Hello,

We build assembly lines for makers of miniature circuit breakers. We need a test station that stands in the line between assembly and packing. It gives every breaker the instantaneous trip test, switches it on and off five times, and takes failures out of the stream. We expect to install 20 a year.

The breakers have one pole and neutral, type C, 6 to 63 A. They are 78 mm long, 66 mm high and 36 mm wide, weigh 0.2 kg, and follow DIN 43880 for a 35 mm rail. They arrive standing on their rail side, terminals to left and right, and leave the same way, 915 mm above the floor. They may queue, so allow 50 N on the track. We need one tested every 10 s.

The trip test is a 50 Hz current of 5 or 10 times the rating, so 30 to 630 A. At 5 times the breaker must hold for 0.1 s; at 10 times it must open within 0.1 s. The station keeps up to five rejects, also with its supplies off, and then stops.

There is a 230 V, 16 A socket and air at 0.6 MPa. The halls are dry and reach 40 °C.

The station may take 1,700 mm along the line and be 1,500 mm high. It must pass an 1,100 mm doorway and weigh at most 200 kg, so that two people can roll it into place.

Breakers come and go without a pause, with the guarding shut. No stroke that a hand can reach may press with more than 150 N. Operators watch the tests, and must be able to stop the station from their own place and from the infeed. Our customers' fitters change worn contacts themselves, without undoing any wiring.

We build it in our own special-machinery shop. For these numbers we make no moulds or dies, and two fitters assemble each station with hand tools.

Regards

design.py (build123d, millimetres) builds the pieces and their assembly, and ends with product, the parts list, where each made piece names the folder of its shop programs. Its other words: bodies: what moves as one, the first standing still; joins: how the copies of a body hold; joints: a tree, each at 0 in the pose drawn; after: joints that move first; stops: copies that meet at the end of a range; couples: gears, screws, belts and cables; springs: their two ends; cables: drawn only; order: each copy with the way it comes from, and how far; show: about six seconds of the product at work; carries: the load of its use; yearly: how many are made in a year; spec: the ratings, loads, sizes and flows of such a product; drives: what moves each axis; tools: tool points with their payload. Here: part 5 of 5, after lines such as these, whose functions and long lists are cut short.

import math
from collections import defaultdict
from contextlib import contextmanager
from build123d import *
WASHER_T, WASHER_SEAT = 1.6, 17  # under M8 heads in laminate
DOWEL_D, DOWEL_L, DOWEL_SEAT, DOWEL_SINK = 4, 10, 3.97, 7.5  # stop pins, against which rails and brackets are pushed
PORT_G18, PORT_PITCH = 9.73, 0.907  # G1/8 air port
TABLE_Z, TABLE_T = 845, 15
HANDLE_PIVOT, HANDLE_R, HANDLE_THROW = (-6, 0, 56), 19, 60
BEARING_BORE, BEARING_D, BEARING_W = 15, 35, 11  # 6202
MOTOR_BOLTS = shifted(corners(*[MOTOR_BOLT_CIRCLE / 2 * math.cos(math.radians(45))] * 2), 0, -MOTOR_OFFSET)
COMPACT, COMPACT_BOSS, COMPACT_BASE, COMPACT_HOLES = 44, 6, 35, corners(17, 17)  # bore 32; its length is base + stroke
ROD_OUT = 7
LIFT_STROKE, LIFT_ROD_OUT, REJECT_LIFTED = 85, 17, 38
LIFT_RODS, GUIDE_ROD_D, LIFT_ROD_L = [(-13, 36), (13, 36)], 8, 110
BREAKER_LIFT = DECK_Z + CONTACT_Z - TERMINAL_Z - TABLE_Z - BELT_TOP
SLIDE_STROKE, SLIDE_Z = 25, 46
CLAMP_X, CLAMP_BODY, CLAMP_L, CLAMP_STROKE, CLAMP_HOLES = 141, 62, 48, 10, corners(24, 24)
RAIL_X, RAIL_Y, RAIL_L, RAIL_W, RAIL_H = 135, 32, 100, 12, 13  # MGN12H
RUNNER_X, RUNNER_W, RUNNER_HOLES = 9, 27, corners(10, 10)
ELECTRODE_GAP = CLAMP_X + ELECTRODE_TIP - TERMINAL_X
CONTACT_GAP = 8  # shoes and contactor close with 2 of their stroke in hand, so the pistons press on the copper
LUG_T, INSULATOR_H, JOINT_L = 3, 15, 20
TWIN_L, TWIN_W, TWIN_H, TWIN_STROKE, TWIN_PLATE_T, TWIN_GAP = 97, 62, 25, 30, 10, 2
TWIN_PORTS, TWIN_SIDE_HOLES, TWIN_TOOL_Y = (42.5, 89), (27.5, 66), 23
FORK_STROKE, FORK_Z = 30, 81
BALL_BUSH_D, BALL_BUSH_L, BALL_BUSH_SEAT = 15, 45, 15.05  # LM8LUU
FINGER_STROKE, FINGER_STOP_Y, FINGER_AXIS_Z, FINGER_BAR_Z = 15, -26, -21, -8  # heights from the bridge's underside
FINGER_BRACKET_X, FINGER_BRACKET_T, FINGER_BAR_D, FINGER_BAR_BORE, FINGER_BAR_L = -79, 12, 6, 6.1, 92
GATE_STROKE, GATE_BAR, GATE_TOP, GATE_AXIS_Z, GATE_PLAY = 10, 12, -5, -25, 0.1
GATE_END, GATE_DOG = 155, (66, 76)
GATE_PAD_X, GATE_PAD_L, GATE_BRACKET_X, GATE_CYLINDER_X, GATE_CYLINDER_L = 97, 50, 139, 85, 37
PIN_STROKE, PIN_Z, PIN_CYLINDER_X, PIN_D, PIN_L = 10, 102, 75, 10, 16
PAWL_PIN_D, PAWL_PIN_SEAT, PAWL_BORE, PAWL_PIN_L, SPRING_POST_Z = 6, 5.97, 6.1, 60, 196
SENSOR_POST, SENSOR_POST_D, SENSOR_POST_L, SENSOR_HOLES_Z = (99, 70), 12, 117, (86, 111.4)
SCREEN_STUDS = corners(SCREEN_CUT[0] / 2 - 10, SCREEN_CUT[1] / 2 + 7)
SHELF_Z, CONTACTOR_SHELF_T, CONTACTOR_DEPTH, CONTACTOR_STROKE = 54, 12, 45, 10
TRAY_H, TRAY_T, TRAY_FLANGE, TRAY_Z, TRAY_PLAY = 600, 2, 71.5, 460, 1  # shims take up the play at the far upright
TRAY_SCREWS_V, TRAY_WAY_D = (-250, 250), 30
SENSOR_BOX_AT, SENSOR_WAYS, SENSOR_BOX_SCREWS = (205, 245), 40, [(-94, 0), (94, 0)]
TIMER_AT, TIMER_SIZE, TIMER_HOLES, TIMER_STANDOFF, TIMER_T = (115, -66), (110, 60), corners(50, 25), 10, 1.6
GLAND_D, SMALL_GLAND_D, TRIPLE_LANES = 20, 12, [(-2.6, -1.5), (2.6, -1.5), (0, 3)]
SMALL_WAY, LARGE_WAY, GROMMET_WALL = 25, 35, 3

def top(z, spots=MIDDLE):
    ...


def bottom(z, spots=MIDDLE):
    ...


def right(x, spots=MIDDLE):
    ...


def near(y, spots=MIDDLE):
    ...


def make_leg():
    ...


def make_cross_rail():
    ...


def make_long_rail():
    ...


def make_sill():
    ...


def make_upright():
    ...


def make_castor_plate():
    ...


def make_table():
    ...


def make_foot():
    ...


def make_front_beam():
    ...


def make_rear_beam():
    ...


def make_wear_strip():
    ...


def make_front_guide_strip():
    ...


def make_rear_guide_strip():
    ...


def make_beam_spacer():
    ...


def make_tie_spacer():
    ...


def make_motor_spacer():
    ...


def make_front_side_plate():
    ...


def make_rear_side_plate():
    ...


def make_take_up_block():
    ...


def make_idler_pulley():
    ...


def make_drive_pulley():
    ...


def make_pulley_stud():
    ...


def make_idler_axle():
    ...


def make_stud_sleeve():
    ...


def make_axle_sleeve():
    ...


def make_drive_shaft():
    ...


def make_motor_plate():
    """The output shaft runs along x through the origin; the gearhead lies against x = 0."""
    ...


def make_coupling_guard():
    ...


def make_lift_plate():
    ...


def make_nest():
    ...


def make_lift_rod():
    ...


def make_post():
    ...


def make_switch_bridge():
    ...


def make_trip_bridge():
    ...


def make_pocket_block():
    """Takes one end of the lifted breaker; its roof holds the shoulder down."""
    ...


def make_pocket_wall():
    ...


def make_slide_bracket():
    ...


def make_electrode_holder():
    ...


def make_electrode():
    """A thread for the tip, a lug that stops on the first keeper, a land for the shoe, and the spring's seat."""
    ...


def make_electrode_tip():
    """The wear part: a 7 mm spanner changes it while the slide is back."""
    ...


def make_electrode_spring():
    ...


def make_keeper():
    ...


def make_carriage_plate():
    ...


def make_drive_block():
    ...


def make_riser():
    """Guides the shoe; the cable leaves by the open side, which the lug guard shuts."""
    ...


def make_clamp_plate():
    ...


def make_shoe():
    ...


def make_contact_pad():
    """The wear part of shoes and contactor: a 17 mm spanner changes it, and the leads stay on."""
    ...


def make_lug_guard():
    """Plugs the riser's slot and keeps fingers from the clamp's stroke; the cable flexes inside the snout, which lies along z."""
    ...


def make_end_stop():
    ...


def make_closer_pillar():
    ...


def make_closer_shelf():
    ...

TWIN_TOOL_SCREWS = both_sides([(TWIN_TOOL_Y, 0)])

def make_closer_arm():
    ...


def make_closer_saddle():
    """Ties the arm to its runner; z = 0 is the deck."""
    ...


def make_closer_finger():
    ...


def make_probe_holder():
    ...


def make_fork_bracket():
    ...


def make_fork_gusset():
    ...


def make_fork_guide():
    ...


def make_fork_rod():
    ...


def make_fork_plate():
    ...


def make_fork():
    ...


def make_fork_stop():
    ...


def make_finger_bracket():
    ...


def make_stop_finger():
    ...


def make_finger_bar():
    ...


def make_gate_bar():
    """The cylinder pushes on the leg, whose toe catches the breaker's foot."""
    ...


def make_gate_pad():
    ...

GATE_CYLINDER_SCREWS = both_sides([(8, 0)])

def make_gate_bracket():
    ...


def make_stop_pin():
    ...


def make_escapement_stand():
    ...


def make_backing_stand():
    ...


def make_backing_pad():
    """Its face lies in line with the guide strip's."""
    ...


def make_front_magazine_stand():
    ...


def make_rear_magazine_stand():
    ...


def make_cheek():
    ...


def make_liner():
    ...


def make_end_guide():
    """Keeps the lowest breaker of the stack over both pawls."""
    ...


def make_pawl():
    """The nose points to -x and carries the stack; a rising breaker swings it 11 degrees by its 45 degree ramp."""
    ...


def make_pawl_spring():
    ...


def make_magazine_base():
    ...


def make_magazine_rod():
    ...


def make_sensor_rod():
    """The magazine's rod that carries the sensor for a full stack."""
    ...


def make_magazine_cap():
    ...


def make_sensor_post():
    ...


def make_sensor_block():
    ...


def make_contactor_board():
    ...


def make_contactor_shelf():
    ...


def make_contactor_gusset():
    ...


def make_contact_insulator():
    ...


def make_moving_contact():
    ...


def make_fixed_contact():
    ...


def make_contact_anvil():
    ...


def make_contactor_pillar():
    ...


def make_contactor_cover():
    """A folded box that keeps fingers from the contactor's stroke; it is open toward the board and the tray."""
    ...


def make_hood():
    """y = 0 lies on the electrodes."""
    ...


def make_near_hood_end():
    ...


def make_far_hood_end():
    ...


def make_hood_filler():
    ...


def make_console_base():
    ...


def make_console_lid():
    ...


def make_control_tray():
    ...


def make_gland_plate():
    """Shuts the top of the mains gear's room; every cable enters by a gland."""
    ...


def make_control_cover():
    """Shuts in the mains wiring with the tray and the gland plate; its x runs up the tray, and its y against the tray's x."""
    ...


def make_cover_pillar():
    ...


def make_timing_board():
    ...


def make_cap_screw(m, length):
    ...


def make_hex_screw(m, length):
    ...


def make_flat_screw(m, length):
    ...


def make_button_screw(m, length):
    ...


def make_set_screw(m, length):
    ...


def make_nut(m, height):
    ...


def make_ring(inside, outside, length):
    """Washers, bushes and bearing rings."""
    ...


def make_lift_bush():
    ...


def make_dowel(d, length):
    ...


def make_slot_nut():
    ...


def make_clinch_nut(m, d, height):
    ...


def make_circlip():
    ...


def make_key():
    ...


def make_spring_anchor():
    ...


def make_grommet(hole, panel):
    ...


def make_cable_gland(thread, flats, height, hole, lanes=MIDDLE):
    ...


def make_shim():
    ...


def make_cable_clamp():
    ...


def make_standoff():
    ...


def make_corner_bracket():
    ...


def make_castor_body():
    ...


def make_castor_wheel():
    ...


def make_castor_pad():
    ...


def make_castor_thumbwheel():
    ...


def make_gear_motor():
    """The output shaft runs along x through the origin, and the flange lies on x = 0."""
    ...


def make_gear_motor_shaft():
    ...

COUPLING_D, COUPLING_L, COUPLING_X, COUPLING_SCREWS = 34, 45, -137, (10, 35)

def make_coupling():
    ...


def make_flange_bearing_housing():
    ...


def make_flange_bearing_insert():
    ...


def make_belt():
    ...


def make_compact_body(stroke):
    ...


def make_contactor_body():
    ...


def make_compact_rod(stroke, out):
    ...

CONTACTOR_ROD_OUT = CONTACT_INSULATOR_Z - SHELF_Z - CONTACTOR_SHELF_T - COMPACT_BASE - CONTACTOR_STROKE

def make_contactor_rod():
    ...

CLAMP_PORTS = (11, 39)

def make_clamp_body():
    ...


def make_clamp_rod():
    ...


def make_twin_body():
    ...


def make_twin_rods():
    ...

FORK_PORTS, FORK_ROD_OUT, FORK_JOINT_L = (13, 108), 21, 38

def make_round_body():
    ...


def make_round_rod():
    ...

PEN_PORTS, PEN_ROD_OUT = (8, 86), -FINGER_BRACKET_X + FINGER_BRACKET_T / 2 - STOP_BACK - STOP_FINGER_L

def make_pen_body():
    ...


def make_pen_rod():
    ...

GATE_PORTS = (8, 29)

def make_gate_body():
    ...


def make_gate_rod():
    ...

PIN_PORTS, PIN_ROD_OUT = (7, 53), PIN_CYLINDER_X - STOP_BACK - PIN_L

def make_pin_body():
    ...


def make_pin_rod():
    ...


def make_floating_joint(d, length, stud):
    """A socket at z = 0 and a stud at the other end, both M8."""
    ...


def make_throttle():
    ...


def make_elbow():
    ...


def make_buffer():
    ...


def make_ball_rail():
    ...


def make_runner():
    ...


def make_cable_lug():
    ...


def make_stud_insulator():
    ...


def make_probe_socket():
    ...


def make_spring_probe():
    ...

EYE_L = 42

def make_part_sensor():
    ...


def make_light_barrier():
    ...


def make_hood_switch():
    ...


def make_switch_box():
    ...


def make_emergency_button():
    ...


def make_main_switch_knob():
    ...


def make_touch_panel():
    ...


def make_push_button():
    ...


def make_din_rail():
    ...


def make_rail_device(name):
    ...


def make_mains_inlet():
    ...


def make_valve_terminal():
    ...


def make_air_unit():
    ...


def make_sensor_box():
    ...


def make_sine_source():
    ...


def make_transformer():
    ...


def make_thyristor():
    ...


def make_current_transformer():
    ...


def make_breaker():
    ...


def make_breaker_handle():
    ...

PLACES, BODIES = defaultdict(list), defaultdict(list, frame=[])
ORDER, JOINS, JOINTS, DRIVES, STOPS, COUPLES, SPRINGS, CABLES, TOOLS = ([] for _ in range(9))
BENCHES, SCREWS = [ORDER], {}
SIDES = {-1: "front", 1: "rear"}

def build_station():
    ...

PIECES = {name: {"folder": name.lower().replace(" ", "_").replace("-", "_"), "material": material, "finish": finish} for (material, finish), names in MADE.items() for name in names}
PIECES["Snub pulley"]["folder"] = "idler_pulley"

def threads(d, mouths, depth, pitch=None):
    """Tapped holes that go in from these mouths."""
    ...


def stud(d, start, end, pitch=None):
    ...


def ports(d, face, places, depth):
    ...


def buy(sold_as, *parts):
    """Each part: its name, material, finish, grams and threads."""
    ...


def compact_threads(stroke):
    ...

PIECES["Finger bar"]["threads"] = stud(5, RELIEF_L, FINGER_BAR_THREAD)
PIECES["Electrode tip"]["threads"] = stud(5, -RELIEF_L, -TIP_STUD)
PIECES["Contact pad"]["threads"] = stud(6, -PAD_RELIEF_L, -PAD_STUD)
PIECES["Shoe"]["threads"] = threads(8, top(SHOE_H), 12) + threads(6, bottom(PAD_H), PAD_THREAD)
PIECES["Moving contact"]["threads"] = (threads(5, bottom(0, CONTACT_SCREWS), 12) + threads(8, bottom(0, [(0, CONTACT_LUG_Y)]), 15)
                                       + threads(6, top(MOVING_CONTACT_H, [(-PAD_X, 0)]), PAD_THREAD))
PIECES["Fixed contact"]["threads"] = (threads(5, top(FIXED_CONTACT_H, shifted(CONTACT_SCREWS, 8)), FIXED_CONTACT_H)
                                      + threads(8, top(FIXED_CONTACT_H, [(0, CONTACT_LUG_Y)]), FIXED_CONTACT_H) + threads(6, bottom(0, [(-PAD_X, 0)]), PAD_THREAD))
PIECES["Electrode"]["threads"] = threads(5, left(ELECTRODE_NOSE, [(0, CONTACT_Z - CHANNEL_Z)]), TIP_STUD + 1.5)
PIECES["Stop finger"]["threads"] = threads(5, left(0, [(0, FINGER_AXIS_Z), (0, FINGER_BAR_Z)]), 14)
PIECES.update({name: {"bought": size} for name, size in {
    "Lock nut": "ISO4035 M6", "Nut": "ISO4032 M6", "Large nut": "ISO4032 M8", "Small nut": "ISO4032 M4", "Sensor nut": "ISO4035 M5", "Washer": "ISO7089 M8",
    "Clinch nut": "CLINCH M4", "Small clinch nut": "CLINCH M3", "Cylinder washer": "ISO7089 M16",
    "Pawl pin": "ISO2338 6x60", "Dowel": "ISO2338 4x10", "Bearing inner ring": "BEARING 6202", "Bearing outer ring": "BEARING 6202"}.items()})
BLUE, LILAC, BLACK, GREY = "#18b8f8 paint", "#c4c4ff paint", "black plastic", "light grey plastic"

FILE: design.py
buy("large washer ISO 7093 M8", ("Large washer", "mild steel", "zinc steel", 6))
buy("T-slot nut for profile, slot 8, M8, steel, with a spring ball that holds it in place", ("Slot nut", "mild steel", "zinc steel", 12, threads(8, top(1.2), 7.6)))
buy("cast corner bracket 40 x 40 for slot 8 profile", ("Corner bracket", "aluminium", "aluminium", 50))
buy("bore circlip DIN 472 35 x 1.5, groove 37 x 1.6", ("Circlip", "spring steel", "blackened spring steel", 3.3))
buy("parallel key DIN6885 A 5 x 5 x 16, steel C45", ("Key", "steel C45", "bright steel", 3))
buy("male-female hexagon standoff M3 x 10 + 4, brass", ("Standoff", "brass", "nickel", 2, stud(3, 0, -4), threads(3, top(TIMER_STANDOFF), 7)))
buy("tension spring anchor M4, hexagon collar", ("Spring anchor", "steel", "zinc steel", 3, stud(4, 0, -9)))
buy("cable grommet sleeve for a 25 mm hole, bore 19", ("Small grommet", "rubber EPDM", "black rubber", 5))
buy("cable grommet sleeve for a 35 mm hole, bore 29", ("Large grommet", "rubber EPDM", "black rubber", 8))
buy("rubber grommet for a 30 mm hole, bore 24, 2 mm panel", ("Tray grommet", "rubber EPDM", "black rubber", 3))
buy("cable gland M20 x 1.5, cable 7 to 13 mm, nylon", ("Cable gland", "PA6", GREY, 13, stud(GLAND_D, 0, -8, 1.5)))
buy("cable gland M20 x 1.5 with a seal for three leads of 3 to 4 mm, nylon", ("Triple gland", "PA6", GREY, 14, stud(GLAND_D, 0, -8, 1.5)))
buy("cable gland M12 x 1.5, cable 3 to 6.5 mm, nylon", ("Small gland", "PA6", GREY, 4, stud(SMALL_GLAND_D, 0, -8, 1.5)))
buy("slotted shim 25 x 25 for M8, 1 thick or to suit", ("Shim", "stainless steel", "stainless steel", 4))
buy("cable clamp for a 7 mm cable, M8", ("Cable clamp", "PA6", BLACK, 5))
buy("toothed ring terminal M4, 2.5 mm2", ("Earth tag", "copper", "tin", 0.6))
buy("toothed ring terminal M8, 2.5 mm2", ("Large earth tag", "copper", "tin", 1.3))
buy("sintered bronze flanged bush 8 x 12 x 16, flange 16 x 2", ("Lift bush", "sintered bronze", "bronze", 7.8))
buy("linear ball bush 8 x 15 x 45, long, 431 N", ("Ball bush", "bearing steel", "ground steel", 31))
buy("levelling castor 60F, 50 mm wheel, 280 kg", ("Castor body", "aluminium", "#fafaf0 paint", 560), ("Castor wheel", "PA6", "#484844 plastic", 55),
    ("Castor pad", "PA6", "#383838 plastic", 60), ("Castor thumbwheel", "PA6", "#f8b070 plastic", 20))
buy("induction gear motor 90 mm, 230 V 40 W, parallel gearhead 25:1, with run capacitor and thermal cut-out",
    ("Gear motor", "aluminium", "#5c5c56 paint", 3900, threads(6, right(0, MOTOR_BOLTS), 16)), ("Gear motor shaft", "steel", "bright steel", 100))
buy("slit shaft coupling 34 x 45, bores 15 and 17 with keyways", ("Coupling", "aluminium", "aluminium", 80, threads(6, right(COUPLING_D / 2, [(0, z) for z in COUPLING_SCREWS]), 7)))
buy("oval flanged bearing unit KFL003, shaft 17", ("Flange bearing housing", "zinc", "#383834 paint", 90),
    ("Flange bearing insert", "bearing steel", "blackened steel", 45, threads(4, right(13, [(0, 15.8)]), 4.5)))
buy("flat polyurethane accumulation belt 16 x 2 with polyester fabric on both faces, friction 0.2, welded endless", ("Belt", "TPU", "#f0f2fa plastic", 130))
buy("compact air cylinder 32 x 85, long rod, with two reed switches", ("Lift cylinder", "aluminium", BLUE, 390, compact_threads(LIFT_STROKE), threads(6, top(0, COMPACT_HOLES), 14)),
    ("Lift piston", "steel", "chrome", 130, threads(8, top(LIFT_ROD_OUT), 14)))
buy("compact air cylinder 32 x 25, with two reed switches", ("Slide cylinder", "aluminium", BLUE, 220, compact_threads(SLIDE_STROKE)),
    ("Slide piston", "steel", "chrome", 65, threads(8, top(ROD_OUT), 14)))
buy("compact air cylinder 32 x 10, outside thread M8, with two reed switches", ("Contactor cylinder", "aluminium", "#a8a8ff paint", 175, compact_threads(CONTACTOR_STROKE)),
    ("Contactor piston", "steel", "chrome", 62, stud(8, CONTACTOR_ROD_OUT, CONTACTOR_ROD_OUT + 16)))
buy("compact air cylinder 50 x 10, with two reed switches", ("Clamp cylinder", "aluminium", "white paint", 330, ports(PORT_G18, CLAMP_BODY / 2, CLAMP_PORTS, 5.5)),
    ("Clamp piston", "steel", "chrome", 150, threads(10, top(ROD_OUT), 14, 1.5)))
buy("twin-rod air cylinder 20 x 30, with two reed switches", ("Twin-rod cylinder", "aluminium", LILAC, 310, ports(5, TWIN_W / 2, TWIN_PORTS, 5)),
    ("Twin-rod piston", "steel", "chrome", 170, threads(4, top(TWIN_GAP + TWIN_PLATE_T, TWIN_TOOL_SCREWS), TWIN_PLATE_T)))
buy("round air cylinder 25 x 30, with two reed switches", ("Fork cylinder", "aluminium", "#a8a8ff paint", 190, stud(22, 0, 10, 1.5), ports(PORT_G18, 13, FORK_PORTS, 6)),
    ("Fork piston", "steel", "chrome", 85, stud(8, FORK_ROD_OUT, FORK_ROD_OUT + 12)))
buy("round air cylinder 16 x 15", ("Finger cylinder", "stainless steel", "stainless steel", 65, stud(10, 0, FINGER_BRACKET_T, 1), ports(5, 9, PEN_PORTS, 4.5)),
    ("Finger piston", "steel", "chrome", 20, stud(5, PEN_ROD_OUT - 2, PEN_ROD_OUT + 10)))
buy("miniature block air cylinder 10 x 10", ("Gate cylinder", "aluminium", LILAC, 28, threads(3, bottom(-GATE_CYLINDER_L, GATE_CYLINDER_SCREWS), 5), ports(5, 12, GATE_PORTS, 4.5)),
    ("Gate piston", "steel", "chrome", 6, stud(4, 4, GATE_CYLINDER_X - GATE_DOG[0] - 1)))

buy("panel-mount air cylinder 16 x 10, double-acting", ("Pin cylinder", "aluminium", "#a8a8ff paint", 70, stud(16, 0, 14, 1.5), ports(5, 12, PIN_PORTS, 4.5)),
    ("Pin piston", "steel", "chrome", 18, stud(5, PIN_ROD_OUT, PIN_ROD_OUT + 10)))
buy("floating joint M8 for compact cylinders", ("Slide joint", "steel", "zinc steel", 45, threads(8, bottom(0), 13.5), stud(8, JOINT_L, JOINT_L + 11)))
buy("floating joint M8", ("Fork joint", "steel", "zinc steel", 65, threads(8, bottom(0), 13.5), stud(8, FORK_JOINT_L, FORK_JOINT_L + 17)))
buy("meter-out flow control elbow G1/8, 4 mm tube", ("Throttle", "brass", BLACK, 16, stud(PORT_G18, 0, -5)))
buy("meter-out flow control elbow M5, 4 mm tube", ("Small throttle", "brass", BLACK, 7, stud(5, 0, -4)))
buy("urethane stop buffer 10 x 8 on an M4 stud", ("Buffer", "steel", "white plastic", 3, stud(4, 0, -10)))
buy("profile rail miniature 12, 100 long", ("Ball rail", "bearing steel", "ground steel", 65))
buy("ball carriage for profile rail miniature 12, long, 3.72 kN", ("Runner", "bearing steel", "ground steel", 54, threads(3, top(RAIL_H, RUNNER_HOLES), 3.5)))
buy("tubular cable lug 50 mm2, M8", ("Cable lug", "copper", "tin", 25))
buy("standoff insulator 19 x 15 with studs M8 and M10", ("Stud insulator", "PBT-GF30", "#a03020 plastic", 20, stud(8, 0, -LUG_T - 11), stud(10, INSULATOR_H, INSULATOR_H + 11, 1.5)))
buy("plug-in spring contact probe 6 mm, 5 mm travel, 10 N, with an M4 socket that carries the lead",
    ("Probe socket", "brass", "gold", 5, stud(4, 0, -8)), ("Spring probe", "brass", "gold", 4))
buy("diffuse optical sensor M5, 24 V", ("Part sensor", "stainless steel", "#70706c paint", 8, stud(5, 0, EYE_L - 5)))
buy("convergent optical sensor M5, range 2 to 6 mm, 24 V", ("Handle sensor", "stainless steel", "#70706c paint", 8, stud(5, 0, EYE_L - 5)))
buy("through-beam photoelectric sensor, 24 V", ("Light barrier", "PBT-GF30", "#484844 plastic", 20, threads(3, near(-5.5, [(0, 0), (0, SENSOR_HOLES_Z[1] - SENSOR_HOLES_Z[0])]), 11)))
buy("non-contact guard switch, two channels, 24 V", ("Hood switch", "PBT-GF30", BLACK, 20))
buy("coded actuator for the guard switch", ("Hood magnet", "PBT-GF30", BLACK, 15))
buy("emergency stop station, 40 mm head, twist release, 2 NC", ("Emergency box", "PC", "yellow plastic", 150), ("Emergency button", "PC", "red plastic", 30))
buy("enclosed main switch, 2 poles, 230 V 20 A, lockable", ("Main switch", "PC", "yellow plastic", 220), ("Main switch knob", "PC", "red plastic", 25))
buy("touch panel 7 inch, 24 V 8 W, with four M4 studs",
    ("Touch panel", "PC-ABS", "dark grey plastic", 560, [{**thread, "male": True} for thread in threads(4, top(0, SCREEN_STUDS), 8)]))
for role, colour in (("Start", "green"), ("Stop", "red"), ("Reset", "blue")):
    buy(f"flush push button 22 mm, {colour}", (f"{role} button", "stainless steel", f"{colour} plastic", 30, stud(22, 0, -16, 1)))
buy("panel nut M22 x 1", ("Button nut", "brass", "nickel", 6, threads(22, top(4), 4, 1)))
buy("top-hat rail EN 60715 35 x 7.5, 600 long", ("DIN rail", "mild steel", "zinc steel", 200))
buy("rail-mounted mains inlet IEC C20 with terminals, 230 V 16 A", ("Mains inlet", "PA6", GREY, 110))
buy("rail-mounted circuit breaker with residual current trip, 2 poles, D16, 30 mA", ("Main breaker", "PA6", GREY, 220))
buy("rail-mounted circuit breaker, 2 poles, C2", ("Motor breaker", "PA6", GREY, 220))
buy("rail-mounted circuit breaker, 2 poles, D3", ("Source breaker", "PA6", GREY, 220))
buy("rail-mounted earth terminal block, 8 clamps, 4 mm2", ("Earth terminal", "PA6", "green plastic", 90))
buy("rail-mounted power supply 24 V 100 W, with input fuse and current limit", ("Power supply", "PC", GREY, 270))
buy("rail-mounted PLC, 32 inputs, 24 outputs, two RS-485 ports, 24 V 10 W", ("PLC", "PC", "dark grey plastic", 600))
buy("rail-mounted PLC extension, 16 inputs, 24 V 2 W", ("Input module", "PC", "dark grey plastic", 150))
buy("rail-mounted safety relay, two channels, monitored manual reset, three safety contacts, 24 V 2 W", ("Safety relay", "PA6", "yellow plastic", 180))
buy("rail-mounted contactor 25 A with mirror contact, coil 24 V 3 W", ("Test contactor", "PA6", GREY, 300))
buy("rail-mounted contactor 9 A with mirror contact, coil 24 V 3 W", ("Motor contactor", "PA6", GREY, 260))
buy("valve terminal, 17 solenoid valves 5/2, 24 V 1 W each, nine with regulator plates", ("Valve terminal", "aluminium", "aluminium", 2300))
buy("air service unit G1/4: lockable shut-off, 24 V dump valve, filter regulator, gauge, pressure switch", ("Air unit", "aluminium", "aluminium", 700))
buy(f"sensor distribution box, {SENSOR_WAYS} plug-in ways", ("Sensor box", "PA6", BLACK, 340))
buy("programmable AC current source with RS-485 and feedback input, 230 V in, 0 to 230 V 50 Hz sine out, 15 A in pulses", ("Sine source", "aluminium", "black anodised aluminium", 3000))
buy("toroidal safety isolating transformer (IEC 61558-2-6) 230 V to 4 V, 630 A in pulses, with earthed screen and thermal cut-out", ("Transformer", "steel", "black paint", 13000))
buy("thyristor switch for whole half waves, zero-crossing, 24 to 280 V 40 A, input 24 V", ("Thyristor", "PBT-GF30", BLACK, 110))
buy("current transformer 1000 A to 0.2 A", ("Current transformer", "PC", BLACK, 300))
buy("miniature circuit breaker 1P+N, the workpiece", ("Breaker", "PA6", "white plastic", 200), ("Breaker handle", "PA6", "#2020e0 plastic", 4))
for name in ("Breaker", "Breaker handle"):
    PIECES[name]["prop"] = True
PIECES["Circlip"]["flexible"] = True

build_station()
# Probes and closing finger stand back before a breaker or its handle moves
AFTER = {"switched breaker": {"front probes": -TWIN_STROKE, "rear probes": -TWIN_STROKE}, "switched breaker handle": {"switched breaker": 0},
         "tripped breaker handle": {"closer": -TWIN_STROKE}}


def both(axis, value):
    return {f"{word} {axis}": value for word in SIDES.values()}


def raised(height):
    """Both test lifts, with their breakers this far above the belts."""
    lift = LIFT_STROKE - BREAKER_LIFT + height
    return {"switch lift": lift, "trip lift": lift, "switched breaker": height, "tripped breaker": height}


def pressing(give):
    """Both slides, with their electrodes on the terminals and pushed back this far."""
    return {**both("slide", ELECTRODE_GAP + give), **both("electrode", give)}


if __name__ == "__main__":
    def copies(piece, shape):
        return [at * shape for at in PLACES[piece]]

    assembly = Compound(children=[
        *copies("Leg", make_leg()),  # Leg
        *copies("Slot nut", make_slot_nut()),  # Slot nut
        *copies("Cross rail", make_cross_rail()),  # Cross rail
        *copies("Long rail", make_long_rail()),  # Long rail
        *copies("Sill", make_sill()),  # Sill
        *copies("Corner bracket", make_corner_bracket()),  # Corner bracket
        *copies("Upright", make_upright()),  # Upright
        *copies("Castor plate", make_castor_plate()),  # Castor plate
        *copies("Castor body", make_castor_body()),  # Castor body
        *copies("Castor wheel", make_castor_wheel()),  # Castor wheel
        *copies("Castor pad", make_castor_pad()),  # Castor pad
        *copies("Castor thumbwheel", make_castor_thumbwheel()),  # Castor thumbwheel
        *copies("Table", make_table()),  # Table
        *copies("Large grommet", make_grommet(LARGE_WAY, TABLE_T)),  # Large grommet
        *copies("Small grommet", make_grommet(SMALL_WAY, TABLE_T)),  # Small grommet
        *copies("Cable gland", make_cable_gland(GLAND_D, 25, 27, 11)),  # Cable gland
        *copies("Contactor board", make_contactor_board()),  # Contactor board
        *copies("Washer", make_ring(8.4, 16, WASHER_T)),  # Washer
        *copies("Contactor shelf", make_contactor_shelf()),  # Contactor shelf
        *copies("Contactor gusset", make_contactor_gusset()),  # Contactor gusset
        *copies("Contactor pillar", make_contactor_pillar()),  # Contactor pillar
        *copies("Contactor cover", make_contactor_cover()),  # Contactor cover
        *copies("Contactor cylinder", make_contactor_body()),  # Contactor cylinder
        *copies("Contactor piston", make_contactor_rod()),  # Contactor piston
        *copies("Throttle", make_throttle()),  # Throttle
        *copies("Contact insulator", make_contact_insulator()),  # Contact insulator
        *copies("Moving contact", make_moving_contact()),  # Moving contact
        *copies("Cable lug", make_cable_lug()),  # Cable lug
        *copies("Contact anvil", make_contact_anvil()),  # Contact anvil
        *copies("Fixed contact", make_fixed_contact()),  # Fixed contact
        *copies("Control tray", make_control_tray()),  # Control tray
        *copies("Clinch nut", make_clinch_nut(4, 7.9, 2)),  # Clinch nut
        *copies("Small clinch nut", make_clinch_nut(3, 6.3, 1.5)),  # Small clinch nut
        *copies("Tray grommet", make_grommet(TRAY_WAY_D, TRAY_T)),  # Tray grommet
        *copies("Cover pillar", make_cover_pillar()),  # Cover pillar
        *copies("Shim", make_shim()),  # Shim
        *copies("Gland plate", make_gland_plate()),  # Gland plate
        *copies("Triple gland", make_cable_gland(GLAND_D, 25, 27, 4.2, TRIPLE_LANES)),  # Triple gland
        *copies("Small gland", make_cable_gland(SMALL_GLAND_D, 15, 20, 6.5)),  # Small gland
        *copies("Cable clamp", make_cable_clamp()),  # Cable clamp
        *copies("Large nut", make_nut(8, 6.8)),  # Large nut
        *copies("DIN rail", make_din_rail()),  # DIN rail
        *copies("Mains inlet", make_mains_inlet()),  # Mains inlet
        *copies("Main breaker", make_rail_device("Main breaker")),  # Main breaker
        *copies("Power supply", make_rail_device("Power supply")),  # Power supply
        *copies("PLC", make_rail_device("PLC")),  # PLC
        *copies("Test contactor", make_rail_device("Test contactor")),  # Test contactor
        *copies("Safety relay", make_rail_device("Safety relay")),  # Safety relay
        *copies("Motor contactor", make_rail_device("Motor contactor")),  # Motor contactor
        *copies("Motor breaker", make_rail_device("Motor breaker")),  # Motor breaker
        *copies("Source breaker", make_rail_device("Source breaker")),  # Source breaker
        *copies("Earth terminal", make_rail_device("Earth terminal")),  # Earth terminal
        *copies("Input module", make_rail_device("Input module")),  # Input module
        *copies("Valve terminal", make_valve_terminal()),  # Valve terminal
        *copies("Air unit", make_air_unit()),  # Air unit
        *copies("Sensor box", make_sensor_box()),  # Sensor box
        *copies("Sine source", make_sine_source()),  # Sine source
        *copies("Thyristor", make_thyristor()),  # Thyristor
        *copies("Current transformer", make_current_transformer()),  # Current transformer
        *copies("Small nut", make_nut(4, 3.2)),  # Small nut
        *copies("Earth tag", make_ring(4.3, 10, 1)),  # Earth tag
        *copies("Transformer", make_transformer()),  # Transformer
        *copies("Nut", make_nut(6, 5.2)),  # Nut
        *copies("Standoff", make_standoff()),  # Standoff
        *copies("Timing board", make_timing_board()),  # Timing board
        *copies("Large earth tag", make_ring(8.4, 16, 1)),  # Large earth tag
        *copies("Lift bush", make_lift_bush()),  # Lift bush
        *copies("Lift cylinder", make_compact_body(LIFT_STROKE)),  # Lift cylinder
        *copies("Lift piston", make_compact_rod(LIFT_STROKE, LIFT_ROD_OUT)),  # Lift piston
        *copies("Lift plate", make_lift_plate()),  # Lift plate
        *copies("Lift rod", make_lift_rod()),  # Lift rod
        *copies("Nest", make_nest()),  # Nest
        *copies("Front beam", make_front_beam()),  # Front beam
        *copies("Wear strip", make_wear_strip()),  # Wear strip
        *copies("Front guide strip", make_front_guide_strip()),  # Front guide strip
        *copies("Pulley stud", make_pulley_stud()),  # Pulley stud
        *copies("Idler pulley", make_idler_pulley()),  # Idler pulley
        *copies("Bearing outer ring", make_ring(21.6, BEARING_D, BEARING_W)),  # Bearing outer ring
        *copies("Bearing inner ring", make_ring(BEARING_BORE, 21.4, BEARING_W)),  # Bearing inner ring
        *copies("Circlip", make_circlip()),  # Circlip
        *copies("Stud sleeve", make_stud_sleeve()),  # Stud sleeve
        *copies("Large washer", make_ring(8.4, 24, 2)),  # Large washer
        *copies("Beam spacer", make_beam_spacer()),  # Beam spacer
        *copies("Rear beam", make_rear_beam()),  # Rear beam
        *copies("Rear guide strip", make_rear_guide_strip()),  # Rear guide strip
        *copies("Foot", make_foot()),  # Foot
        *copies("Front side plate", make_front_side_plate()),  # Front side plate
        *copies("Motor spacer", make_motor_spacer()),  # Motor spacer
        *copies("Tie spacer", make_tie_spacer()),  # Tie spacer
        *copies("Idler axle", make_idler_axle()),  # Idler axle
        *copies("Snub pulley", make_idler_pulley()),  # Snub pulley
        *copies("Axle sleeve", make_axle_sleeve()),  # Axle sleeve
        *copies("Drive shaft", make_drive_shaft()),  # Drive shaft
        *copies("Key", make_key()),  # Key
        *copies("Drive pulley", make_drive_pulley()),  # Drive pulley
        *copies("Rear side plate", make_rear_side_plate()),  # Rear side plate
        *copies("Flange bearing housing", make_flange_bearing_housing()),  # Flange bearing housing
        *copies("Flange bearing insert", make_flange_bearing_insert()),  # Flange bearing insert
        *copies("Take-up block", make_take_up_block()),  # Take-up block
        *copies("Lock nut", make_nut(6, 3)),  # Lock nut
        *copies("Belt", make_belt()),  # Belt
        *copies("Coupling", make_coupling()),  # Coupling
        *copies("Motor plate", make_motor_plate()),  # Motor plate
        *copies("Gear motor", make_gear_motor()),  # Gear motor
        *copies("Gear motor shaft", make_gear_motor_shaft()),  # Gear motor shaft
        *copies("Coupling guard", make_coupling_guard()),  # Coupling guard
        *copies("Escapement stand", make_escapement_stand()),  # Escapement stand
        *copies("Pin cylinder", make_pin_body()),  # Pin cylinder
        *copies("Pin piston", make_pin_rod()),  # Pin piston
        *copies("Small throttle", make_elbow()),  # Small throttle
        *copies("Stop pin", make_stop_pin()),  # Stop pin
        *copies("Backing stand", make_backing_stand()),  # Backing stand
        *copies("Backing pad", make_backing_pad()),  # Backing pad
        *copies("Front magazine stand", make_front_magazine_stand()),  # Front magazine stand
        *copies("Pawl", make_pawl()),  # Pawl
        *copies("Pawl pin", make_dowel(PAWL_PIN_D, PAWL_PIN_L)),  # Pawl pin
        *copies("Spring anchor", make_spring_anchor()),  # Spring anchor
        *copies("Pawl spring", make_pawl_spring()),  # Pawl spring
        *copies("Cheek", make_cheek()),  # Cheek
        *copies("Liner", make_liner()),  # Liner
        *copies("End guide", make_end_guide()),  # End guide
        *copies("Rear magazine stand", make_rear_magazine_stand()),  # Rear magazine stand
        *copies("Cylinder washer", make_ring(17, 30, 3)),  # Cylinder washer
        *copies("Part sensor", make_part_sensor()),  # Part sensor
        *copies("Sensor nut", make_nut(5, 2.5)),  # Sensor nut
        *copies("Magazine base", make_magazine_base()),  # Magazine base
        *copies("Magazine rod", make_magazine_rod()),  # Magazine rod
        *copies("Sensor rod", make_sensor_rod()),  # Sensor rod
        *copies("Magazine cap", make_magazine_cap()),  # Magazine cap
        *copies("Sensor block", make_sensor_block()),  # Sensor block
        *copies("Sensor post", make_sensor_post()),  # Sensor post
        *copies("Light barrier", make_light_barrier()),  # Light barrier
        *copies("Post", make_post()),  # Post
        *copies("Switch bridge", make_switch_bridge()),  # Switch bridge
        *copies("Dowel", make_dowel(DOWEL_D, DOWEL_L)),  # Dowel
        *copies("Finger bracket", make_finger_bracket()),  # Finger bracket
        *copies("Finger cylinder", make_pen_body()),  # Finger cylinder
        *copies("Finger piston", make_pen_rod()),  # Finger piston
        *copies("Stop finger", make_stop_finger()),  # Stop finger
        *copies("Finger bar", make_finger_bar()),  # Finger bar
        *copies("Pocket block", make_pocket_block()),  # Pocket block
        *copies("Pocket wall", make_pocket_wall()),  # Pocket wall
        *copies("Handle sensor", make_part_sensor()),  # Handle sensor
        *copies("Twin-rod cylinder", make_twin_body()),  # Twin-rod cylinder
        *copies("Twin-rod piston", make_twin_rods()),  # Twin-rod piston
        *copies("Probe holder", make_probe_holder()),  # Probe holder
        *copies("Probe socket", make_probe_socket()),  # Probe socket
        *copies("Spring probe", make_spring_probe()),  # Spring probe
        *copies("Fork stop", make_fork_stop()),  # Fork stop
        *copies("Fork bracket", make_fork_bracket()),  # Fork bracket
        *copies("Fork gusset", make_fork_gusset()),  # Fork gusset
        *copies("Fork guide", make_fork_guide()),  # Fork guide
        *copies("Ball bush", make_ring(GUIDE_ROD_D + 0.04, BALL_BUSH_D, BALL_BUSH_L)),  # Ball bush
        *copies("Fork cylinder", make_round_body()),  # Fork cylinder
        *copies("Fork piston", make_round_rod()),  # Fork piston
        *copies("Fork joint", make_floating_joint(17, FORK_JOINT_L, 17)),  # Fork joint
        *copies("Fork plate", make_fork_plate()),  # Fork plate
        *copies("Fork rod", make_fork_rod()),  # Fork rod
        *copies("Fork", make_fork()),  # Fork
        *copies("Trip bridge", make_trip_bridge()),  # Trip bridge
        *copies("Gate pad", make_gate_pad()),  # Gate pad
        *copies("Gate bracket", make_gate_bracket()),  # Gate bracket
        *copies("Gate cylinder", make_gate_body()),  # Gate cylinder
        *copies("Gate piston", make_gate_rod()),  # Gate piston
        *copies("Gate bar", make_gate_bar()),  # Gate bar
        *copies("End stop", make_end_stop()),  # End stop
        *copies("Ball rail", make_ball_rail()),  # Ball rail
        *copies("Runner", make_runner()),  # Runner
        *copies("Electrode holder", make_electrode_holder()),  # Electrode holder
        *copies("Electrode", make_electrode()),  # Electrode
        *copies("Electrode tip", make_electrode_tip()),  # Electrode tip
        *copies("Electrode spring", make_electrode_spring()),  # Electrode spring
        *copies("Drive block", make_drive_block()),  # Drive block
        *copies("Slide joint", make_floating_joint(22, JOINT_L, 11)),  # Slide joint
        *copies("Keeper", make_keeper()),  # Keeper
        *copies("Carriage plate", make_carriage_plate()),  # Carriage plate
        *copies("Riser", make_riser()),  # Riser
        *copies("Clamp plate", make_clamp_plate()),  # Clamp plate
        *copies("Clamp cylinder", make_clamp_body()),  # Clamp cylinder
        *copies("Clamp piston", make_clamp_rod()),  # Clamp piston
        *copies("Stud insulator", make_stud_insulator()),  # Stud insulator
        *copies("Shoe", make_shoe()),  # Shoe
        *copies("Contact pad", make_contact_pad()),  # Contact pad
        *copies("Lug guard", make_lug_guard()),  # Lug guard
        *copies("Slide bracket", make_slide_bracket()),  # Slide bracket
        *copies("Buffer", make_buffer()),  # Buffer
        *copies("Slide cylinder", make_compact_body(SLIDE_STROKE)),  # Slide cylinder
        *copies("Slide piston", make_compact_rod(SLIDE_STROKE, ROD_OUT)),  # Slide piston
        *copies("Closer pillar", make_closer_pillar()),  # Closer pillar
        *copies("Closer saddle", make_closer_saddle()),  # Closer saddle
        *copies("Closer shelf", make_closer_shelf()),  # Closer shelf
        *copies("Closer arm", make_closer_arm()),  # Closer arm
        *copies("Closer finger", make_closer_finger()),  # Closer finger
        *copies("Control cover", make_control_cover()),  # Control cover
        *copies("Console base", make_console_base()),  # Console base
        *copies("Console lid", make_console_lid()),  # Console lid
        *copies("Touch panel", make_touch_panel()),  # Touch panel
        *copies("Start button", make_push_button()),  # Start button
        *copies("Button nut", make_nut(22, 4)),  # Button nut
        *copies("Stop button", make_push_button()),  # Stop button
        *copies("Reset button", make_push_button()),  # Reset button
        *copies("Main switch", make_switch_box()),  # Main switch
        *copies("Main switch knob", make_main_switch_knob()),  # Main switch knob
        *copies("Emergency box", make_switch_box()),  # Emergency box
        *copies("Emergency button", make_emergency_button()),  # Emergency button
        *copies("Hood switch", make_hood_switch()),  # Hood switch
        *copies("Hood filler", make_hood_filler()),  # Hood filler
        *copies("Hood", make_hood()),  # Hood
        *copies("Near hood end", make_near_hood_end()),  # Near hood end
        *copies("Far hood end", make_far_hood_end()),  # Far hood end
        *copies("Hood magnet", make_hood_switch()),  # Hood magnet
        *copies("Breaker", make_breaker()),  # Breaker
        *copies("Breaker handle", make_breaker_handle()),  # Breaker handle
        *copies("Button screw M4x5", make_button_screw(4, 5)),  # Button screw M4x5
        *copies("Button screw M4x6", make_button_screw(4, 6)),  # Button screw M4x6
        *copies("Button screw M4x8", make_button_screw(4, 8)),  # Button screw M4x8
        *copies("Button screw M4x10", make_button_screw(4, 10)),  # Button screw M4x10
        *copies("Button screw M4x12", make_button_screw(4, 12)),  # Button screw M4x12
        *copies("Button screw M4x18", make_button_screw(4, 18)),  # Button screw M4x18
        *copies("Button screw M5x12", make_button_screw(5, 12)),  # Button screw M5x12
        *copies("Button screw M5x16", make_button_screw(5, 16)),  # Button screw M5x16
        *copies("Button screw M6x30", make_button_screw(6, 30)),  # Button screw M6x30
        *copies("Button screw M6x45", make_button_screw(6, 45)),  # Button screw M6x45
        *copies("Button screw M8x12", make_button_screw(8, 12)),  # Button screw M8x12
        *copies("Button screw M8x16", make_button_screw(8, 16)),  # Button screw M8x16
        *copies("Button screw M8x20", make_button_screw(8, 20)),  # Button screw M8x20
        *copies("Cap screw M3x6", make_cap_screw(3, 6)),  # Cap screw M3x6
        *copies("Cap screw M3x10", make_cap_screw(3, 10)),  # Cap screw M3x10
        *copies("Cap screw M3x12", make_cap_screw(3, 12)),  # Cap screw M3x12
        *copies("Cap screw M3x16", make_cap_screw(3, 16)),  # Cap screw M3x16
        *copies("Cap screw M4x12", make_cap_screw(4, 12)),  # Cap screw M4x12
        *copies("Cap screw M4x16", make_cap_screw(4, 16)),  # Cap screw M4x16
        *copies("Cap screw M4x20", make_cap_screw(4, 20)),  # Cap screw M4x20
        *copies("Cap screw M4x25", make_cap_screw(4, 25)),  # Cap screw M4x25
        *copies("Cap screw M4x30", make_cap_screw(4, 30)),  # Cap screw M4x30
        *copies("Cap screw M4x55", make_cap_screw(4, 55)),  # Cap screw M4x55
        *copies("Cap screw M5x20", make_cap_screw(5, 20)),  # Cap screw M5x20
        *copies("Cap screw M5x25", make_cap_screw(5, 25)),  # Cap screw M5x25
        *copies("Cap screw M5x30", make_cap_screw(5, 30)),  # Cap screw M5x30
        *copies("Cap screw M5x35", make_cap_screw(5, 35)),  # Cap screw M5x35
        *copies("Cap screw M5x45", make_cap_screw(5, 45)),  # Cap screw M5x45
        *copies("Cap screw M5x50", make_cap_screw(5, 50)),  # Cap screw M5x50
        *copies("Cap screw M5x55", make_cap_screw(5, 55)),  # Cap screw M5x55
        *copies("Cap screw M5x65", make_cap_screw(5, 65)),  # Cap screw M5x65
        *copies("Cap screw M6x12", make_cap_screw(6, 12)),  # Cap screw M6x12
        *copies("Cap screw M6x16", make_cap_screw(6, 16)),  # Cap screw M6x16
        *copies("Cap screw M6x25", make_cap_screw(6, 25)),  # Cap screw M6x25
        *copies("Cap screw M6x30", make_cap_screw(6, 30)),  # Cap screw M6x30
        *copies("Cap screw M6x50", make_cap_screw(6, 50)),  # Cap screw M6x50
        *copies("Cap screw M8x16", make_cap_screw(8, 16)),  # Cap screw M8x16
        *copies("Cap screw M8x20", make_cap_screw(8, 20)),  # Cap screw M8x20
        *copies("Cap screw M8x45", make_cap_screw(8, 45)),  # Cap screw M8x45
        *copies("Flat screw M3x25", make_flat_screw(3, 25)),  # Flat screw M3x25
        *copies("Flat screw M4x12", make_flat_screw(4, 12)),  # Flat screw M4x12
        *copies("Flat screw M4x16", make_flat_screw(4, 16)),  # Flat screw M4x16
        *copies("Flat screw M4x20", make_flat_screw(4, 20)),  # Flat screw M4x20
        *copies("Flat screw M4x25", make_flat_screw(4, 25)),  # Flat screw M4x25
        *copies("Flat screw M4x30", make_flat_screw(4, 30)),  # Flat screw M4x30
        *copies("Flat screw M5x16", make_flat_screw(5, 16)),  # Flat screw M5x16
        *copies("Flat screw M5x20", make_flat_screw(5, 20)),  # Flat screw M5x20
        *copies("Flat screw M5x25", make_flat_screw(5, 25)),  # Flat screw M5x25
        *copies("Flat screw M6x16", make_flat_screw(6, 16)),  # Flat screw M6x16
        *copies("Flat screw M6x20", make_flat_screw(6, 20)),  # Flat screw M6x20
        *copies("Flat screw M6x25", make_flat_screw(6, 25)),  # Flat screw M6x25
        *copies("Flat screw M6x30", make_flat_screw(6, 30)),  # Flat screw M6x30
        *copies("Flat screw M8x20", make_flat_screw(8, 20)),  # Flat screw M8x20
        *copies("Flat screw M8x22", make_flat_screw(8, 22)),  # Flat screw M8x22
        *copies("Flat screw M8x25", make_flat_screw(8, 25)),  # Flat screw M8x25
        *copies("Flat screw M8x30", make_flat_screw(8, 30)),  # Flat screw M8x30
        *copies("Flat screw M8x35", make_flat_screw(8, 35)),  # Flat screw M8x35
        *copies("Hex screw M6x70", make_hex_screw(6, 70)),  # Hex screw M6x70
        *copies("Set screw M4x4", make_set_screw(4, 4)),  # Set screw M4x4
        *copies("Set screw M6x6", make_set_screw(6, 6)),  # Set screw M6x6
        *copies("Set screw M6x10", make_set_screw(6, 10)),  # Set screw M6x10
    ])

product = {
    "name": "Circuit breaker on/off and instantaneous trip test station",
    "yearly": 20,
    "pieces": PIECES | SCREWS,
    "bodies": dict(BODIES),
    "joins": JOINS,
    "joints": [{**entry, **({"after": AFTER[entry["name"]]} if entry["name"] in AFTER else {})} for entry in sorted(JOINTS, key=lambda entry: entry["on"] != "frame")],
    "drives": DRIVES,
    "tools": TOOLS,
    "stops": STOPS,
    "couples": COUPLES,
    "springs": SPRINGS,
    # 230 V, 16 A, shut in by tray, gland plate and cover: mains inlet, main switch (on the table, 11 mm cable), main breaker D16 with 30 mA trip, then
    #   the 24 V supply; the motor breaker C2, motor contactor and gear motor (0.4 A, 7 mm cable); and the test contactor and sine source (2.5 mm2).
    # The source feeds the source breaker D3, the thyristor switch and the transformer: 11 A for a pulse; a current that stays on trips the D3 within 15 s.
    # 4 V, 30 to 630 A sine (breakers C6 to C63): transformer, current transformer, air contactor, shoes and electrodes, by 50 mm2 cables.
    #   The loop takes 2.9 V at 630 A, and holds it up to 6.3 mOhm: the PLC sets 5 or 10 times the rating over RS-485, and the source regulates on the current transformer.
    #   The timing board fires the thyristor through a one-shot of 0.12 s, times the trip by its crystal, and reports time and current over RS-485.
    # Earth terminal: inlet, motor's earth core, source, transformer's screen and secondary, 0 V, and the tray's stud, with a wire each to frame and table.
    # 24 V, 4.2 A (2.5 A used): PLC and input module, safety relay, touch panel (6 mm cable), valve terminal, timing board and sensor box (multicores).
    # 39 of 48 inputs: 24 reed switches, five part sensors, handle sensor, light barrier, two probe circuits, pressure switch (37 of the sensor box's 40 ways);
    #   Start, Stop, the board's "tripped" and "passed", and the safety relay's state.
    # 20 of 24 outputs: 17 valves, the board's "arm", and both contactors, whose coils are fed through the safety relay.
    # Either emergency stop, or the hood switch, drops both contactors and the dump valve. Reset makes the relay again; the belts start on Start, once the air is up.
    # A stroke that misses its reed switch is reversed at once. Loss of air, or the fifth reject in the magazine, stops the belts.
    # A breaker whose handle the handle sensor doesn't see is off, and is lifted with the fork out.
    # Air, 0.5 MPa: service unit, 8 mm tube, valve terminal, then two 4 mm hoses from each valve to the meter-out valves of its cylinder.
    #   Lifts and slides are regulated to 0.15 MPa (121 N); probes, closer (126 N) and fork (98 N) to 0.2 MPa.
    "cables": CABLES,
    "order": ORDER,

    "show": [
        {"move": {"conveyor": 120, "reject lift": -REJECT_LIFTED, "closer": -TWIN_STROKE, **both("probes", -TWIN_STROKE), "stop finger": FINGER_STROKE, "gate": GATE_STROKE,
                  "escapement stop": PIN_STROKE}, "seconds": 0.6},
        {"move": raised(0), "seconds": 0.1},
        {"move": {**raised(BREAKER_LIFT), "reject stop": PIN_STROKE}, "seconds": 0.7},
        {"move": {**both("probes", 0), **pressing(0)}, "seconds": 0.3},
        {"move": pressing(SLIDE_STROKE - ELECTRODE_GAP), "seconds": 0.1},
        {"move": {**both("clamp", CONTACT_GAP), "fork": FORK_STROKE, "switched breaker handle": -HANDLE_THROW}, "seconds": 0.3},
        {"move": {"contactor": CONTACT_GAP, "fork": 0, "switched breaker handle": 0}, "seconds": 0.3},
        {"move": {"tripped breaker handle": -HANDLE_THROW}, "seconds": 0.1},
        *[{"move": {"fork": out * FORK_STROKE, "switched breaker handle": -out * HANDLE_THROW}, "seconds": 0.25} for _ in range(4) for out in (1, 0)],
        {"move": {"contactor": 0, **both("clamp", 0), "closer": 0, "tripped breaker handle": 0}, "seconds": 0.3},
        {"move": pressing(0), "seconds": 0.1},
        {"move": {**both("probes", -TWIN_STROKE), **both("slide", 0), "closer": -TWIN_STROKE, "reject lift": LIFT_STROKE - REJECT_LIFTED}, "seconds": 0.5},
        {"move": {**raised(0), "reject lift": -REJECT_LIFTED, "escapement hold": PIN_STROKE}, "seconds": 0.7},
        {"move": {"switch lift": 0, "trip lift": 0, "reject stop": 0, "escapement stop": 0}, "seconds": 0.1},
        {"move": {"conveyor": 450, "waiting breaker": 173}, "seconds": 1.1, "steady": True},
    ],
    "carries": [{"on": ["Wear strip-1", "Wear strip-2"], "newtons": 50}],
    "spec": {"grams": 165000, "size": [970, None, 1340], "volts": 230},
}
